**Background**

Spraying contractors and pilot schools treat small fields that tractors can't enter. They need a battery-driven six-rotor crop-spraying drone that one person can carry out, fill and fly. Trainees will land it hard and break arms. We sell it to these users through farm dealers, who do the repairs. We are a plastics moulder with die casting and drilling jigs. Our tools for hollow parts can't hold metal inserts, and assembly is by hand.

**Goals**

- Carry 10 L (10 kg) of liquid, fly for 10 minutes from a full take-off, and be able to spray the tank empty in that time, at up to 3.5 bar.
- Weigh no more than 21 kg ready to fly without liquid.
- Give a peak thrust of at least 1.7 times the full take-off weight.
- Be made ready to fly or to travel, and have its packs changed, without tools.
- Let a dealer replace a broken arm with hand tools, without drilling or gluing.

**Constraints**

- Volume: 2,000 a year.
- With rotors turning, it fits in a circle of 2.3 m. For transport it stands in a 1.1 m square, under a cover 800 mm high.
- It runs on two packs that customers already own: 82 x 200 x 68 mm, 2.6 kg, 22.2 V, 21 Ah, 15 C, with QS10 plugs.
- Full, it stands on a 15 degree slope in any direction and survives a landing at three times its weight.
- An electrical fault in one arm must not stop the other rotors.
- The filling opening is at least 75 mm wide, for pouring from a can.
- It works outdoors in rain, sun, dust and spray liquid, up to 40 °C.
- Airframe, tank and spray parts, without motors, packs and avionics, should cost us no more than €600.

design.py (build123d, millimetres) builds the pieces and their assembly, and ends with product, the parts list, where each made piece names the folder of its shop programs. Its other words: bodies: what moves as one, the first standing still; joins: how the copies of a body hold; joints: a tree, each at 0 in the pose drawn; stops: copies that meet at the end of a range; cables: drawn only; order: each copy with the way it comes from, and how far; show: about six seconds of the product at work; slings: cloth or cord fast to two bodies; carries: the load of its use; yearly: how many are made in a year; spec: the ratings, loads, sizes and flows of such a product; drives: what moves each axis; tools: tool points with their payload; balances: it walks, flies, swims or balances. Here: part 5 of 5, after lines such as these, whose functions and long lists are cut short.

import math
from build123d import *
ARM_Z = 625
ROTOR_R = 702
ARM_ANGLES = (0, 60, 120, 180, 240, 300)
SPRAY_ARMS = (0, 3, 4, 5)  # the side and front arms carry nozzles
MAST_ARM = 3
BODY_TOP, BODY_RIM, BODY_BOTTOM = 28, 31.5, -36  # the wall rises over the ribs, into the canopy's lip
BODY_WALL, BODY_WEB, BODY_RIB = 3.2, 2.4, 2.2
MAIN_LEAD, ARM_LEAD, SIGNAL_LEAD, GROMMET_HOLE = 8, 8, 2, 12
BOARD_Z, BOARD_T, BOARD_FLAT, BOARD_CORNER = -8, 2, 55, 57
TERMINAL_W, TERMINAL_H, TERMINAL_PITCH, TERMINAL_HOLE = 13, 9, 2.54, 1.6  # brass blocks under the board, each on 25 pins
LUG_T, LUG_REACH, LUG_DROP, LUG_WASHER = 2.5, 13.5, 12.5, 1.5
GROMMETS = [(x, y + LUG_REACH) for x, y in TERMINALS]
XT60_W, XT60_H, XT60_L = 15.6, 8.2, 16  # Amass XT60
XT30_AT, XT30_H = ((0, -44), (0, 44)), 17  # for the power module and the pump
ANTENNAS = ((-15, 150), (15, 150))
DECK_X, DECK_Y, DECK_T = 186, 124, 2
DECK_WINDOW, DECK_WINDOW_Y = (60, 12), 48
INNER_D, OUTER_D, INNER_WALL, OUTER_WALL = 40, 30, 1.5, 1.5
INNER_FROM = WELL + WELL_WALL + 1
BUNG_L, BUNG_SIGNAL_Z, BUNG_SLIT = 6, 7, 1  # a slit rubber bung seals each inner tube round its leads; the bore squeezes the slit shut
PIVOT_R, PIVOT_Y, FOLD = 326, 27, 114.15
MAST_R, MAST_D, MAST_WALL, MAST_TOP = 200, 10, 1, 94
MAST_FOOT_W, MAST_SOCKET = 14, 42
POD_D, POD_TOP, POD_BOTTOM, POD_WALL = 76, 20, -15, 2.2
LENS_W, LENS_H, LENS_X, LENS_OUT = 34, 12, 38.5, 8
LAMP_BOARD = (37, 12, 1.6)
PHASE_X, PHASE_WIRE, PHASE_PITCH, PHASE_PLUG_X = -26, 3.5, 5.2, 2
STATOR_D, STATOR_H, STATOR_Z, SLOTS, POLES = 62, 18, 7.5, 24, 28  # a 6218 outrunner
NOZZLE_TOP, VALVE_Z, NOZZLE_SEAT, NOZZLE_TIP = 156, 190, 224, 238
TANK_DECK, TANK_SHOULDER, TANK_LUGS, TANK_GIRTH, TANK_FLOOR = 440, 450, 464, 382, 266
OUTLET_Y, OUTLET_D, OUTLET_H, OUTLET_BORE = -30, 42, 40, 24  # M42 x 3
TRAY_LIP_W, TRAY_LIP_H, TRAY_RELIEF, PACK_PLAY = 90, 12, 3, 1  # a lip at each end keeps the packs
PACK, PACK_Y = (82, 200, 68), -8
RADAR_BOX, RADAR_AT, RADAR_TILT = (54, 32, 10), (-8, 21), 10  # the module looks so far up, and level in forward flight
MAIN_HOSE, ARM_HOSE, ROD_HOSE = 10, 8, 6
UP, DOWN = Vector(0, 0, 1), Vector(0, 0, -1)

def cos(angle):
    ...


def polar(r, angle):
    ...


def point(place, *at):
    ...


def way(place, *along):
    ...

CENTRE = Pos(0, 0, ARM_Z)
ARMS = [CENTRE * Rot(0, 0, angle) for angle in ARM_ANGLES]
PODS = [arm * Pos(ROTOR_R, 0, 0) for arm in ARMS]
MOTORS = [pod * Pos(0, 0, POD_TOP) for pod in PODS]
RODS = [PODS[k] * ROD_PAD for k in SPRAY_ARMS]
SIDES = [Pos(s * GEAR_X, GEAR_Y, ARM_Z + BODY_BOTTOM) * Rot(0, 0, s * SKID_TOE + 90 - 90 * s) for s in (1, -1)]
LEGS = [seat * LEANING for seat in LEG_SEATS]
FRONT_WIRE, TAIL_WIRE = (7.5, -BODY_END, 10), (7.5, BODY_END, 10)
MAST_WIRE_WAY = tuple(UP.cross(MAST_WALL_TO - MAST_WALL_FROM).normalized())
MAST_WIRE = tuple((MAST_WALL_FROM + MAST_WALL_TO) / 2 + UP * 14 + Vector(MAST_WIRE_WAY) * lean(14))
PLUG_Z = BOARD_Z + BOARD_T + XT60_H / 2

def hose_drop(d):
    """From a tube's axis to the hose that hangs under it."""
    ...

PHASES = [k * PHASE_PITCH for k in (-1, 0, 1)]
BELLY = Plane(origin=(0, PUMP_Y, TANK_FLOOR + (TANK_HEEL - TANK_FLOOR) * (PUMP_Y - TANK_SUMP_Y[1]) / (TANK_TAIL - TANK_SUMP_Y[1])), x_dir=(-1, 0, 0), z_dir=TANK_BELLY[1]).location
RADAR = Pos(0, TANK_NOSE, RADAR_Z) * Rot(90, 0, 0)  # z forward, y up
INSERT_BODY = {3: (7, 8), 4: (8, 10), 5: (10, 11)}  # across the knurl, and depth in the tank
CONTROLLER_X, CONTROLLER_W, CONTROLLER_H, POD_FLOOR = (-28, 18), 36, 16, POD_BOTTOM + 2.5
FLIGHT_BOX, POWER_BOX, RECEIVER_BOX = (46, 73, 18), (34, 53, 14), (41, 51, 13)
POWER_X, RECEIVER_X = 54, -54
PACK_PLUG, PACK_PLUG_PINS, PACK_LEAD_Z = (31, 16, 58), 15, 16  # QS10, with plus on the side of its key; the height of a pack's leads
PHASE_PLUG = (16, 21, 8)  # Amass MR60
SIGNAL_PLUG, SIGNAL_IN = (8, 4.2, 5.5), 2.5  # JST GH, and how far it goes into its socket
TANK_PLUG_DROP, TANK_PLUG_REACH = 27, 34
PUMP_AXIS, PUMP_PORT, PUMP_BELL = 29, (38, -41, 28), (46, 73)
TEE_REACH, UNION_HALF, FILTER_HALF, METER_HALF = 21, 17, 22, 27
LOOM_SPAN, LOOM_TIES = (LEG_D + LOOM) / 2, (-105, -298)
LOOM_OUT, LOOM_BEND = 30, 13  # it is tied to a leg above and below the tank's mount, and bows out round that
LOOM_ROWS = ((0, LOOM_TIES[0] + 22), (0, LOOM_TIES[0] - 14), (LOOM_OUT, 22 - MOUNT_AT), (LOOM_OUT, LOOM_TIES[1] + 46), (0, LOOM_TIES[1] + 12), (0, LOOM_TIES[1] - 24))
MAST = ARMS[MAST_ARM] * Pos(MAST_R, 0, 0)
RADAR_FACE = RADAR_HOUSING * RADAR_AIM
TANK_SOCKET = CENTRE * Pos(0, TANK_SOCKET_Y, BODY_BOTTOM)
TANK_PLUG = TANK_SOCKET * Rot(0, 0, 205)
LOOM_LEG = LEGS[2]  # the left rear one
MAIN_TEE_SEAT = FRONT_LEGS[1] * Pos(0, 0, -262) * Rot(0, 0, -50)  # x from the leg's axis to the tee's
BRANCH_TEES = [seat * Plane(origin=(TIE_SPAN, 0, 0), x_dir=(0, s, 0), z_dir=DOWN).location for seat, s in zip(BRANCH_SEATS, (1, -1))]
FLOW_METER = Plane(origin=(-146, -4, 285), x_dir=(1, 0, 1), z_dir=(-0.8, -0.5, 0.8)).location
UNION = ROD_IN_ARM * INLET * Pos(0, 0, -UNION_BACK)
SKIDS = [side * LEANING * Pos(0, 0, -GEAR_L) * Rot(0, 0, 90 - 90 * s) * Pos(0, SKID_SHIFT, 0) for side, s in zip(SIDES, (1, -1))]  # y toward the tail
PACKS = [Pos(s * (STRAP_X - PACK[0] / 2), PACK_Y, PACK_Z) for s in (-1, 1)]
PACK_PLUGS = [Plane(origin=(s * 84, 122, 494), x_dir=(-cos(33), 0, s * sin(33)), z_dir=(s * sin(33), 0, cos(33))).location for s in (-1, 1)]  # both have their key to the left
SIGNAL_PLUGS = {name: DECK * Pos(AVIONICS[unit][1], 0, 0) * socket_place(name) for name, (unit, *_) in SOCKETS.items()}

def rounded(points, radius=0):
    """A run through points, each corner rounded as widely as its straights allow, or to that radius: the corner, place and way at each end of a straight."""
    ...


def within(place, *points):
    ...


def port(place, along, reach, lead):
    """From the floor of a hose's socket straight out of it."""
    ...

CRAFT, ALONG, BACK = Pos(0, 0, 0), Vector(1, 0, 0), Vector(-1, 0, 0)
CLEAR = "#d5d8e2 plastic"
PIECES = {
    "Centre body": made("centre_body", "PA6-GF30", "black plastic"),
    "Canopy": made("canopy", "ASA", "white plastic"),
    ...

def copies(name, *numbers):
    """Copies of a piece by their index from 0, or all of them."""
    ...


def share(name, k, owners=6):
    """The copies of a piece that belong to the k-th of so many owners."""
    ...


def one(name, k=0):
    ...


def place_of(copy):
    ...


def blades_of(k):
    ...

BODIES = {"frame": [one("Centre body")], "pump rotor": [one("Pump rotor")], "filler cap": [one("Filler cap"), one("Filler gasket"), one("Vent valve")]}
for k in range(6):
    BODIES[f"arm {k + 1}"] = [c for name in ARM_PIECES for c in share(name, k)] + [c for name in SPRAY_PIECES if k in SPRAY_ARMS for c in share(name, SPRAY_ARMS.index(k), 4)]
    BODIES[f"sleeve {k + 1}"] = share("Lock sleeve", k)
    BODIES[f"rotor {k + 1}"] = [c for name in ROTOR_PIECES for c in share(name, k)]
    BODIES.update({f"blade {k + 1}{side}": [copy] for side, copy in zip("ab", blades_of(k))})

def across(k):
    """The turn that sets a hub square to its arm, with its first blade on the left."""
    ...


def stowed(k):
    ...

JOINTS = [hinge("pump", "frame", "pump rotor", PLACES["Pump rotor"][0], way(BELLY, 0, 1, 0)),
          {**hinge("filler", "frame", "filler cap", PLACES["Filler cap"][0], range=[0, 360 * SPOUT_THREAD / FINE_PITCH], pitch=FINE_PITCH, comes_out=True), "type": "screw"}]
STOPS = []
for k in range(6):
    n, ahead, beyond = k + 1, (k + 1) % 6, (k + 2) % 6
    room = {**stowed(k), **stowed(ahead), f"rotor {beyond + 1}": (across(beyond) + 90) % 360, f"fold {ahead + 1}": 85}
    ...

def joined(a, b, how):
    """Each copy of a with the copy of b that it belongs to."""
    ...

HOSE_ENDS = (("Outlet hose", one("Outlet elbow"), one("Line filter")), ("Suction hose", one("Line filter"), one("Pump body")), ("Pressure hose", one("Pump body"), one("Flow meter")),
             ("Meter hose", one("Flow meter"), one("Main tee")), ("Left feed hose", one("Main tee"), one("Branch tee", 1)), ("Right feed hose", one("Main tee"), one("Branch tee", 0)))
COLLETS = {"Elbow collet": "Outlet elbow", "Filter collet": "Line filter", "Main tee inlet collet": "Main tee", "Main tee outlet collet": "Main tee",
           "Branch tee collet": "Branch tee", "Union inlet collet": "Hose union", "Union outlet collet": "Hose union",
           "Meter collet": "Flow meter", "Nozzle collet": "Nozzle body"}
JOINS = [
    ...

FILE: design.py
    *joined("Rivet mandrel", "Tube rivet", "crimp"),  # set with tongs
    # rubber and foam rings are stretched on by hand
    *joined("Root collar", "Inner tube", "press"), *joined("Skid sleeve", "Skid", "press"), *joined("Lead bung", "Inner tube", "press"), *joined("Sleeve O-ring", "Swing hinge", "press"), *joined("Phase grommet", "Motor mount", "press"),
    *([one("Inner hose clip", j), one("Inner tube", k), "press"] for j, k in enumerate(SPRAY_ARMS[:2])),
    *([one("Outer hose clip", j), one("Outer tube", k), "press"] for j, k in enumerate(SPRAY_ARMS)),
    *joined("Speed controller", "Finned cover", "glue"), *joined("Lamp lens", "Finned cover", "glue"), *joined("Lamp board", "Lamp lens", "glue"),
    # a motor's lower outer ring is pressed in; the upper one slides in with the rotor, and anaerobic retaining compound holds it
    *([ring, base, how] for (ring, base, _), how in zip(joined("Motor bearing outer ring", "Motor base", None), ("press", "glue") * len(MOTORS))),
    *joined("Motor bearing inner ring", "Motor bell", "press"), *joined("Motor circlip", "Motor bell", "snap"),
    *(join for size in INSERT_BODY for join in joined(f"Tank insert M{size}", "Tank", "press")),  # melted into their undersize pockets with a hot tip
    *joined("Filler neck", "Tank", "weld"), *joined("Outlet neck", "Tank", "weld"),  # spin-welded
    *joined("Tether ring", "Filler neck", "press"),  # on its taper; once the neck is welded, the ring is also shut in between bead and tank
    *joined("Vent valve", "Filler cap", "press"), *joined("Filler gasket", "Filler cap", "press"), *joined("Outlet gasket", "Outlet cap", "press"),  # pushed in by thumb, past a barb or the thread
    # a hose is pushed in by hand, sealed by an O-ring and held by the claws of a collet, which slides to let it go
    *(join for pair in COLLETS.items() for join in joined(*pair, "press")),
    *([one(name), end, "press"] for name, *ends in HOSE_ENDS for end in ends), *joined("Rod hose", "Hose union", "press"), *joined("Rod hose", "Nozzle body", "press"),
    *([tie, copy, "tie"] for tie, leg, tee in zip(copies("Cable tie"), copies("Leg", 0, 3, 3), copies("Branch tee") + copies("Main tee")) for copy in (leg, tee)),
    *([tie, copy, "tie"] for tie in copies("Lead tie") for copy in (one("Leg", 2), one("Spiral wrap"))),
    *([strap, pack, "tie"] for strap in copies("Battery strap") for pack in copies("Battery pack")), *joined("Battery strap", "Battery tray", "tie"),  # drawn tight and closed by hook and loop
]


# ---- Order of assembly
def put(names, along=UP, travel=60, **more):
    return {"put": list(names), "from": list(along), "travel": travel, **more}


def seated(names, travel=30, sign=1):
    """Steps that bring each copy in along its own z; copies that come the same way share a step."""
    ways = {}
    for copy in names:
        ways.setdefault(tuple(round(sign * v, 5) for v in way(place_of(copy), 0, 0, 1)), []).append(copy)
    return [put(group, along, travel) for along, group in ways.items()]


def aside(name, steps, along, travel):
    """A group that is built aside and then brought in."""
    return [{"group": name, "steps": steps}, put([f"@{name}"], along, travel)]


def unit(k, owners, *names):
    """All parts of one bought unit."""
    return [copy for name in names for copy in share(name, k, owners)]


def arm_steps(k):
    """An arm is built whole, with its leads drawn through hinge and inner tube and the bung slipped over them; then it is pushed into the body, pegged, clamped and plugged in."""
    out = way(ARMS[k], 1, 0, 0)
    socket = [put([one("Fixed hinge", k)]), *seated(share("Hinge insert", k), 20), put([one("Inner lead guide", k)], out, 60)]
    steps = [put([one("Inner tube", k)]), put([one("Root collar", k)], out, 160)]
    if k == MAST_ARM:
        steps += [put(copies("Mast foot"), out, 130), *seated(copies("Mast foot screw")), *seated(copies("Mast foot nut"))]
    if k in SPRAY_ARMS[:2]:
        steps.append(put([one("Inner hose clip", SPRAY_ARMS.index(k))], out, 100))
    steps += [*aside(f"socket {k + 1}", socket, out, 60), *seated(share("Hinge screw, thread lock", k)), *outer_arm_steps(k), put([one("Lead bung", k)], -out, 20)]
    return [*aside(f"whole arm {k + 1}", steps, out, 100), *seated(share("Root screw, thread lock", k)), put([one("Root clamp", k)], UP, 30), *seated(share("Root clamp screw", k)),
            plugged(one("Arm plug", k), out, 7.8)]


def plugged(copy, along, depth):
    """A plug that is lowered in front of its socket and pushed home."""
    return {"put": [copy], "path": [list(along * depth), [0, 0, 70]]}


def outer_arm_steps(k):
    n, out = k + 1, way(ARMS[k], 1, 0, 0)
    lower, upper = ([one(f"Motor bearing {ring} ring", 2 * k + j) for ring in ("outer", "inner")] for j in (0, 1))
    # The motor comes ready built. Its maker presses the upper bearing on the bare shaft and the lower one into the bare base, and then the shaft into the lower inner ring, which stands on a hollow anvil.
    rotor = [put(unit(k, 6, "Motor bell", "Motor magnets")), put(upper, DOWN, 30)]
    mount = [put(unit(k, 6, "Motor base", "Motor windings")), put(lower, DOWN, 20), *aside(f"motor rotor {n}", rotor, UP, 40),
             put([one("Motor circlip", k)], DOWN, 10), put([one("Motor mount", k)], DOWN, 30), *seated(share("Motor screw, thread lock", k)), put([one("Phase grommet", k)], DOWN, 30)]
    lamp = [put([one("Lamp lens", k)]), put([one("Lamp board", k)], -out, 10)]
    cover = [put([one("Finned cover", k)]), put([one("Speed controller", k)], UP, 30), put([one("Phase plug", k)], UP, 30), *aside(f"lamp {n}", lamp, UP, 30)]
    arm = [put([one("Swing hinge", k)]), put([one("Outer lead guide", k)], -out, 30), *seated(share("Pivot washer", k), 10), put([one("Sleeve O-ring", k)], out, 40), put([one("Outer tube", k)], out, 70),
           *(step for j in (2 * k, 2 * k + 1) for step in seated([one("Tube rivet", j), one("Rivet mandrel", j)])), put([one("Lock sleeve", k)], out, 330)]
    if k in SPRAY_ARMS:
        j = SPRAY_ARMS.index(k)
        arm.append(put([one("Outer hose clip", j)], out, 140))
    arm += [*aside(f"motor {n}", mount, UP, 40), *aside(f"controller {n}", cover, DOWN, 40), *seated(share("Clamp screw, thread lock", k)), *seated(share("Cover screw, thread lock", k))]
    if k in SPRAY_ARMS:
        down = way(RODS[j], 0, 0, 1)
        arm += [put([one("Rod mount", j)], down, 30), *seated(share("Rod screw, thread lock", j, 4)), put([one("Nozzle rod", j)], down, 40),
                {"put": [one("Rod hose", j)], "in_place": "threaded"},  # fed right through the open rod, pushed into the nozzle's collet outside it, and drawn back as the nozzle goes on
                put(unit(j, 4, "Nozzle body", "Nozzle collet", "Nozzle knob", "Nozzle cap", "Spray tip"), down, 30), *seated([one("Nozzle screw, thread lock", j)])]
    return [*aside(f"arm {n}", arm, out, 60), *seated([one("Pivot screw", k)], 60), *seated([one("Pivot nut", k)])]


def propeller_steps(k):
    washers = share("Blade washer", k)
    steps = [put([one("Propeller hub", k)]), put(share("Blade bush", k)), put(share("Blade wave washer", k)), put(washers[::2]), put(blades_of(k)), put(washers[1::2]), put([one("Hub plate", k)]), put(share("Blade screw, thread lock", k))]
    return [*aside(f"propeller {k + 1}", steps, UP, 30), put(share("Hub screw, thread lock", k), UP, 30)]


def skid_steps(s):
    legs, along = LEGS[2 * s], way(SKIDS[s], 0, 1, 0)
    tees, bolts, nuts, sleeves = (share(name, s, 2) for name in ("Skid tee", "Tee bolt", "Tee nut", "Skid sleeve"))
    steps = [put([one("Skid", s)]), *(put([tee], along * math.copysign(1, (place_of(tee).position - SKIDS[s].position).dot(along)), 210) for tee in tees), *seated(bolts[::2], 40), *seated(nuts[::2]), *seated(sleeves, 100)]
    return [*aside(f"skid {s + 1}", steps, way(legs, 0, 0, -1), 50), *seated(bolts[1::2], 40), *seated(nuts[1::2])]


BOARD_STEPS = [put(copies("Distribution board")), put(copies("Arm socket")), put(copies("Arm fuse")), put(copies("Auxiliary plug")), *(put(copies(name), DOWN, 30) for name in ("Board terminal", "Cable lug", "Terminal washer", "Terminal screw"))]
RADAR_STEPS = [put(copies("Radar housing")), put(copies("Radar module"), (0, 1, 0), 40)]
TANK_STEPS = [
    put(copies("Tank")), *seated(copies("Tank insert M5") + copies("Tank insert M4") + copies("Tank insert M3")),
    *aside("filler neck", [put(copies("Filler neck")), put(copies("Tether ring"), DOWN, 20)], UP, 30), *seated(copies("Outlet neck")),
    put(copies("Battery tray")), *seated(copies("Tray screw, thread lock")),  # the open straps are laid under it first, and closed over the packs at the end
    *aside("outlet cap", [put(copies("Outlet cap")), put(copies("Outlet gasket"), UP, 30)], DOWN, 30), put(unit(0, 1, "Outlet elbow", "Elbow collet"), DOWN, 30),
    put(unit(0, 1, "Pump body", "Pump rotor"), way(BELLY, 0, 0, 1), 40), *seated(copies("Pump screw, thread lock")), *aside("radar", RADAR_STEPS, (0, -1, 0), 40), *seated(copies("Radar screw"), 50),
    put(copies("Filler strainer"), UP, 80), *aside("filler cap", [put(copies("Filler cap")), put(copies("Filler gasket"), DOWN, 30)], UP, 40), put(copies("Tether")), put(copies("Vent valve")),
    *seated(copies("Tether screw"), 40), *seated(copies("Tether nut")),
]
ORDER = [
    put(copies("Centre body")), put(copies("Canopy insert")), put(copies("Root insert"), DOWN, 30), *seated(copies("Grommet") + copies("Lead grommet"), 20, -1), put(copies("Tank socket"), DOWN, 30), put(copies("Tank socket nut"), UP, 70),
    *aside("board", BOARD_STEPS, UP, 70), *seated(copies("Board screw"), 60),
    *(step for k in range(6) for step in arm_steps(k)), put(copies("Radio antenna"), DOWN, 60), *seated(copies("Antenna nut"), 40),
    put(copies("Leg socket"), DOWN, 30), *seated(copies("Leg socket screw")), *seated(copies("Leg"), 50, -1), *seated(copies("Leg bolt"), 40), *seated(copies("Leg nut")),
    *(put(share("Tank mount", s, 2), way(LEGS[2 * s], -1, 0, 0), 20) for s in (0, 1)), *aside("tank", TANK_STEPS, DOWN, 500), *(put(share("Mount cap", s, 2), way(LEGS[2 * s], 1, 0, 0), 30) for s in (0, 1)),
    *seated(copies("Tank washer")), *seated(copies("Tank bolt, thread lock"), 60), put(copies("Tank plug"), DOWN, 20), *skid_steps(0), *skid_steps(1),
    put(unit(0, 1, "Line filter", "Filter collet"), DOWN), put(unit(0, 1, "Flow meter", "Meter collet"), DOWN), put(unit(0, 1, "Main tee", "Main tee inlet collet", "Main tee outlet collet"), way(MAIN_TEE_SEAT, 1, 0, 0)),
    *(put(unit(s, 2, "Branch tee", "Branch tee collet"), way(SIDES[s], 1, 0, 0)) for s in (0, 1)), *(put(unit(j, 4, "Hose union", "Union inlet collet", "Union outlet collet"), DOWN) for j in range(4)),
    {"put": copies("Spiral wrap"), "in_place": "wound"}, {"put": copies("Cable tie") + copies("Lead tie"), "in_place": "tied"},
    *({"put": copies(name), "in_place": "threaded"} for name, *_ in HOSE_ENDS),  # hoses are bent into place and pushed home
    put(copies("Deck")), *seated(copies("Deck screw")), put(copies("Flight controller") + copies("Power module") + copies("Radio receiver")),
    *(plugged(copy, way(place_of(copy), 0, 0, 1), SIGNAL_IN + 0.3) for copy in copies("Signal plug")),
    put(unit(0, 1, "Lamp bar", "Head lamp"), (0, -1, 0), 40), *seated(copies("Lamp bar screw"), 50), *seated(copies("Status lamp")), put(copies("Mast")), put(copies("Satellite antenna")),
    put(copies("Canopy seal")), {"put": copies("Canopy"), "path": [[0, 0, 22], [120, 0, 0], [0, 0, 80]]}, *seated(copies("Canopy washer")), *seated(copies("Canopy screw")),
    *(step for k in range(6) for step in propeller_steps(k)),  # before the packs, so that no motor can start under the fitter's hands
    {"put": copies("Battery pack"), "path": [[0, 0, TRAY_LIP_H], [0, 320, 0]]}, {"put": copies("Battery strap"), "in_place": "tied"}, *(put(unit(s, 2, "Battery socket", "Battery plug"), (0, 1, 0), 100) for s in (0, 1)),
]


# ---- Cables, and the hoses that fold with the arms
def cable(d, finish, fixed, moving=(), body="frame", radius=0):
    """A run through points on the frame, and on through points on that body."""
    marks = rounded([*fixed, *moving], radius)
    return {"d": d, "finish": finish, "through": [["frame" if k < len(fixed) else body, [round(v, 2) for v in p], [round(v, 4) for v in along]] for k, p, along in marks]}


BLACK, RED, WHITE, ORANGE = "black rubber", "red rubber", "white rubber", "orange rubber"
HOSES = []
# Cut lengths: 585 for the side arms and the front left, 535 for the front right; at the worst angles of their folds these need 577, 550 and 526.
for j, k in enumerate(SPRAY_ARMS):
    frame, tee, low = ARMS[k], BRANCH_TEES[cos(ARM_ANGLES[k]) < 0], -hose_drop(OUTER_D)
    if j < 2:  # a side arm
        start = port(tee, ALONG, TEE_REACH, 42) + within(frame, (188, 0, -hose_drop(INNER_D)), (245, 0, -hose_drop(INNER_D)), (290, 0, -35))
    elif j == 2:  # the front left arm first swings away from its tee, and draws on a loop
        start = port(tee, BACK, TEE_REACH, 28) + within(CRAFT, (-100, -165, 524), (-104, -252, 538))
    else:
        start = port(tee, BACK, TEE_REACH, 90)
    end = within(frame, (410, 0, -48 if j == 2 else -40), (490, 0, low), (605, 0, low)) + port(frame * UNION, DOWN, UNION_HALF + 1, 10)[::-1]
    HOSES.append(cable(ARM_HOSE, CLEAR, start, end, f"arm {k + 1}"))

# Rails:
#   44.4 V: two like 6S packs of 15 C (315 A) with their own protection, each on its QS10-S plug (the isolator), in series; 16 mm2 silicone leads reach the board's terminals.
#     Every plug has plus on the side of its key, so either pack fits either side: the left plus goes to J1, the right minus to J2, and the link joins the left minus to the right plus.
#     It carries 98 A in hover, 162 A with all motors at their rated torque, and at most 272 A, as each speed controller is set to a limit of 45 A: plugs 180 A (400 A peak), leads and lugs 190 A, terminals 250 A.
#     No fuse is common to all rotors. Each of six XT60 sockets has a 60 A fuse on the board, and feeds one speed controller (16 A in hover, 27 A rated, 45 A at most) by the lead in its arm,
#     which has a braided nylon sleeve against chafing; three phase wires reach the motor by an MR60 plug.
#     One XT30 feeds the pump (1.5 A) by the tank's socket, the other the power module (0.6 A).
#   5 V, 3 A from the power module to the flight controller, whose sockets pass it on to the satellite antenna, the flow meter and the status lamp.
#   12 V, 3 A from the power module: one lead to the receiver, whose socket passes it on to the camera with head lamps, and one to the radar by the tank's socket.
#   5 V, 0.1 A from each speed controller: its lamp board.
# Signals, from the flight controller: throttle to each speed controller; by the tank's socket, throttle to the pump, CAN to the radar and pulses from the flow meter; the status lamp's
# three colours; serial lines to antenna and receiver. Video goes to the receiver, and a coaxial lead to each radio antenna. Disarming from either transmitter stops all motors.
# Battery: the power module measures the rail's voltage and sends it by its battery lead, and each speed controller sends its current back by the third core of its throttle lead.
# The flight controller counts the charge from these, warns and flies home at 43.2 V, and lands at 42 V.
LUG_END = BOARD_Z - TERMINAL_H - LUG_DROP
RECEIVER_END, POWER_END = RECEIVER_BOX[1] / 2, POWER_BOX[1] / 2
SIGNAL_Z, OUTLET_TOP = BODY_TOP + DECK_T + 7, BOARD_Z + BOARD_T + XT30_H
UNDER_BODY = 546  # where the main leads run back, over the packs
PLUS_PIN, PLUG_TOP, MAIN_BEND = PACK_PLUG_PINS / 2, PACK_PLUG[2], 3 * MAIN_LEAD
WIRES, link = [], []
for s, pack, plug, (x, y), (pin, finish) in zip((-1, 1), PACKS, PACK_PLUGS, GROMMETS, ((PLUS_PIN, RED), (-PLUS_PIN, BLACK))):
    for pole, colour in ((PLUS_PIN, RED), (-PLUS_PIN, BLACK)):  # the pack's own leads, with plus on the left
        WIRES.append(cable(MAIN_LEAD, colour, within(pack, *((-pole, PACK[1] / 2 + reach, PACK_LEAD_Z) for reach in (0, 21))) + within(plug, (pole, 0, -22), (pole, 0, 0))))
    WIRES.append(cable(MAIN_LEAD, finish, within(plug, (pin, 0, PLUG_TOP), (pin, 0, PLUG_TOP + 40)) + within(CRAFT, (s * 112, 178, 578), (s * 50, 160, UNDER_BODY + 8), (s * 24, 90, UNDER_BODY - 4), (x, y, UNDER_BODY - 4))
                       + within(CENTRE, (x, y, LUG_END)), radius=MAIN_BEND))
    link += (within(plug, (-pin, 0, PLUG_TOP), (-pin, 0, PLUG_TOP + 58)) + within(CRAFT, (s * 68, 84, 573)))[::-s]
WIRES.append(cable(MAIN_LEAD, ORANGE, link, radius=MAIN_BEND))  # the series link


def from_socket(name, lead):
    """From a socket's contacts straight out through its plug."""
    return within(SIGNAL_PLUGS[name], (0, 0, -SIGNAL_IN), (0, 0, SIGNAL_PLUG[2] - SIGNAL_IN + lead))


def coil(frame, side):
    """The slack that a fold takes up: a loose coil in the smooth bore of the inner tube."""
    rows = [(113, 11, 140), *((132 + 14.5 * i, 14, 170 + 60 * i) for i in range(11)), (298, 11, 825)]  # along the arm, radius, angle
    return within(frame, *((x, *polar(side * r, angle)) for x, r, angle in rows))


for k, frame in enumerate(ARMS):
    arm, controller, bung = f"arm {k + 1}", ROTOR_R + CONTROLLER_X[0], INNER_FROM + BUNG_L + 7
    WIRES.append(cable(ARM_LEAD, BLACK, within(frame, (BOARD_FLAT + 0.5 + XT60_L, 0, PLUG_Z), (bung, 0, PLUG_Z)) + coil(frame, 1) + within(frame, (316, 0, -4)),
                       within(frame, (355, 0, -4), (controller, 0, -4)), arm))
    start = from_socket(f"throttle {k + 1}", DECK_WINDOW_Y - FLIGHT_BOX[1] / 2 - SIGNAL_PLUG[2] + SIGNAL_IN)
    start.append(Vector(start[-1].X, start[-1].Y, ARM_Z + 22))
    WIRES.append(cable(SIGNAL_LEAD, WHITE, start + within(frame, (58, 0, 14), (74, 0, BUNG_SIGNAL_Z), (bung, 0, BUNG_SIGNAL_Z), (106, 6, 6)) + coil(frame, -1) + within(frame, (312, 5.5, 2), (330, 3, 5)),
                       within(frame, (355, 0, 6), (controller - 22, 0, 6), (controller - 8, 0, 1.5), (controller, 0, 1.5)), arm, 8))
    lie = POD_FLOOR + CONTROLLER_H + PHASE_PLUG[2] / 2  # the phase wires lie across the controller, so that the cover comes down far enough to unplug them
    WIRES += [cable(PHASE_WIRE, BLACK, [], within(PODS[k], (PHASE_PLUG_X, y, lie), (PHASE_X, y, lie), (PHASE_X, y, POD_TOP + STATOR_Z)), arm, 3 * PHASE_WIRE) for y in PHASES]
    WIRES.append(cable(2, RED, [], within(PODS[k], (CONTROLLER_X[1], 0, -LENS_H / 2), (LENS_X - LAMP_BOARD[2], 0, -LENS_H / 2)), arm))


def through_wall(at_wall, inward):
    """In through a hole in the body's wall, and up over its ribs."""
    inside = Vector(at_wall) + Vector(inward) * 15
    return within(CENTRE, at_wall, inside, (inside.X, inside.Y, SIGNAL_Z))


def round_deck(start, out, end, ahead):
    """A slack loop from the outer side of one unit round its corner to the flight controller's front."""
    first, last = from_socket(start, out), from_socket(end, ahead)[::-1]
    return [*first, Vector(first[-1].X, last[0].Y, last[0].Z), *last]


def from_tank_socket(x, y, z):
    """From a pole at the back of the tank's socket up to that height."""
    return within(TANK_SOCKET, (x, y, 12), (x, y, z - BODY_BOTTOM))


def down_leg(x, y):
    """One lead of the tank's bundle, from the plug down the left rear leg, beside the packs' way out."""
    return within(TANK_PLUG, *((reach, y, x - TANK_PLUG_DROP) for reach in (TANK_PLUG_REACH, 92))) + within(LOOM_LEG, *((out + x, LOOM_SPAN + y, z) for out, z in LOOM_ROWS))


PUMP_LEAD = (0, 30, PUMP_AXIS + 24)
WIRES += [
    cable(4, BLACK, from_tank_socket(0, 5, 25) + within(CENTRE, (*XT30_AT[1], 25), (*XT30_AT[1], OUTLET_TOP)), radius=13),  # the pump's supply
    cable(3, WHITE, from_tank_socket(-3, 1, SIGNAL_Z + 6.5) + from_socket("tank", 5)[::-1], radius=10),  # throttle, CAN, pulses and 5 V
    cable(2.5, RED, from_tank_socket(4.5, 2, SIGNAL_Z) + within(CENTRE, (POWER_X, 60, SIGNAL_Z)) + from_socket("12 V tank", 5)[::-1], radius=10),  # the radar's supply
    cable(4, BLACK, down_leg(-1.4, 0) + within(LOOM_LEG, (-22, LOOM_SPAN + 6, LOOM_TIES[1] - 38)) + within(BELLY, (70, 30, 78), (0, 30, 78), PUMP_LEAD), radius=LOOM_BEND),  # pump: supply and throttle
    cable(2, ORANGE, down_leg(1.7, -1.3) + within(LOOM_LEG, (3, LOOM_SPAN + 8, LOOM_TIES[1] - 50)) + within(FLOW_METER, (0, 32, 0), (0, 11, 0)), radius=LOOM_BEND),  # flow meter
    cable(2.5, BLACK, down_leg(1.6, 1.2) + within(CRAFT, (-186, 30, 296), (-150, -5, 345), (-135, -105, 335), (-66, -180, 300)) + within(RADAR, (0, -66, 3), (0, -28, 3)) + within(RADAR_FACE, (0, 0, -RADAR_BOX[2])), radius=LOOM_BEND),  # radar
    cable(2.5, RED, within(CENTRE, (*XT30_AT[0], OUTLET_TOP), (*XT30_AT[0], 21), (22, -DECK_WINDOW_Y, 20), (22, -DECK_WINDOW_Y, SIGNAL_Z + 4), (POWER_X, -DECK_WINDOW_Y, SIGNAL_Z), (POWER_X, -POWER_END, SIGNAL_Z)), radius=10),
    *(cable(3, BLACK, round_deck(*lead), radius=10) for lead in (("5 V out", 14, "5 V in", 22), ("battery out", 21, "battery in", 30), ("sticks out", 14, "sticks in", 26))),
    cable(2.5, RED, from_socket("12 V out", 31) + from_socket("12 V in", 32)[::-1], radius=10),
    cable(3, BLACK, through_wall(FRONT_WIRE, (0, 1, 0)) + within(CENTRE, (FRONT_WIRE[0], -110, SIGNAL_Z)) + from_socket("camera", 40)[::-1], radius=10),  # camera and head lamps
    cable(3, BLACK, through_wall(TAIL_WIRE, (0, -1, 0)) + within(CENTRE, (TAIL_WIRE[0], 110, SIGNAL_Z)) + from_socket("status", 40)[::-1], radius=10),  # status lamp
    cable(3, BLACK, within(MAST, (-6, -10, MAST_TOP - 6), (-6, -10, MAST_SOCKET - 4), (-12, -40, MAST_WIRE[2] + 4)) + within(CENTRE, Vector(MAST_WIRE) - Vector(MAST_WIRE_WAY) * 22) + through_wall(MAST_WIRE, MAST_WIRE_WAY)
          + within(CENTRE, (-90, 62, SIGNAL_Z + 6.5)) + from_socket("antenna", 22)[::-1], radius=10),  # satellite antenna
    *(cable(2, BLACK, within(CENTRE, (x, y, 8 - BODY_WEB / 2), (x, y, SIGNAL_Z + 4), (RECEIVER_X + x / 2, 70, SIGNAL_Z), (RECEIVER_X + x / 2, RECEIVER_END, SIGNAL_Z)), radius=12) for x, y in ANTENNAS),
]

FLOWS = [{"of": "water", "bar": 3.5, "in": [0, OUTLET_Y, TANK_FLOOR - 10], "out": list(point(rod, 0, 0, NOZZLE_TIP - 4)), "bore": 3} for rod in RODS]
THRUST = {"on": one("Motor base"), "newtons": 116, "way": [0, 0, 1]}  # of one rotor at its motor's full peak, for which the arm is designed; the 45 A limit holds it to 100

product = {
    "name": "Agro Drone MK1 crop spraying hexacopter",
    "yearly": 2000,
    "pieces": PIECES,
    "bodies": BODIES,
    "joins": JOINS,
    "joints": JOINTS,
    "stops": STOPS,
    "slings": [[one("Tether"), "frame", "filler cap"]],
    "drives": [*({"joint": f"rotor {k + 1}", "by": [one("Motor windings", k), one("Motor magnets", k)], "rated": 1.7, "peak": 3.3, "speed": 36000} for k in range(6)),
               {"joint": "pump", "by": [one("Pump body"), one("Pump rotor")], "rated": 0.15, "peak": 0.3, "speed": 18000}],
    "tools": [{"on": one("Tank"), "at": [0, -30, TANK_GIRTH - 10], "payload_kg": 10}],
    "carries": [{"on": [one("Tank")], "newtons": 100}],
    "balances": True,
    "cables": HOSES + WIRES,
    "order": ORDER,
    "show": [{"light": True, "seconds": 0.3},
             {"move": {**{f"rotor {k + 1}": 1440 + across(k) for k in range(6)}, "pump": 2160}, "seconds": 3, "steady": True},
             {"move": {name: value for k in range(6) for name, value in stowed(k).items() if not name.startswith("rotor")}, "seconds": 1.2},
             {"move": {f"fold {k + 1}": FOLD for k in range(6)}, "seconds": 1.8}],
    "spec": {"size": [None, None, 730], "grams": 18300,  # an estimate: 28.3 kg at take-off, less 10 L of liquid
             "volts": 44.4, "watts": 3900, "run_hours": 0.17, "use": "aircraft, outdoor, wet", "rpm": 4300, "flows": FLOWS, "loads": [THRUST]},
}
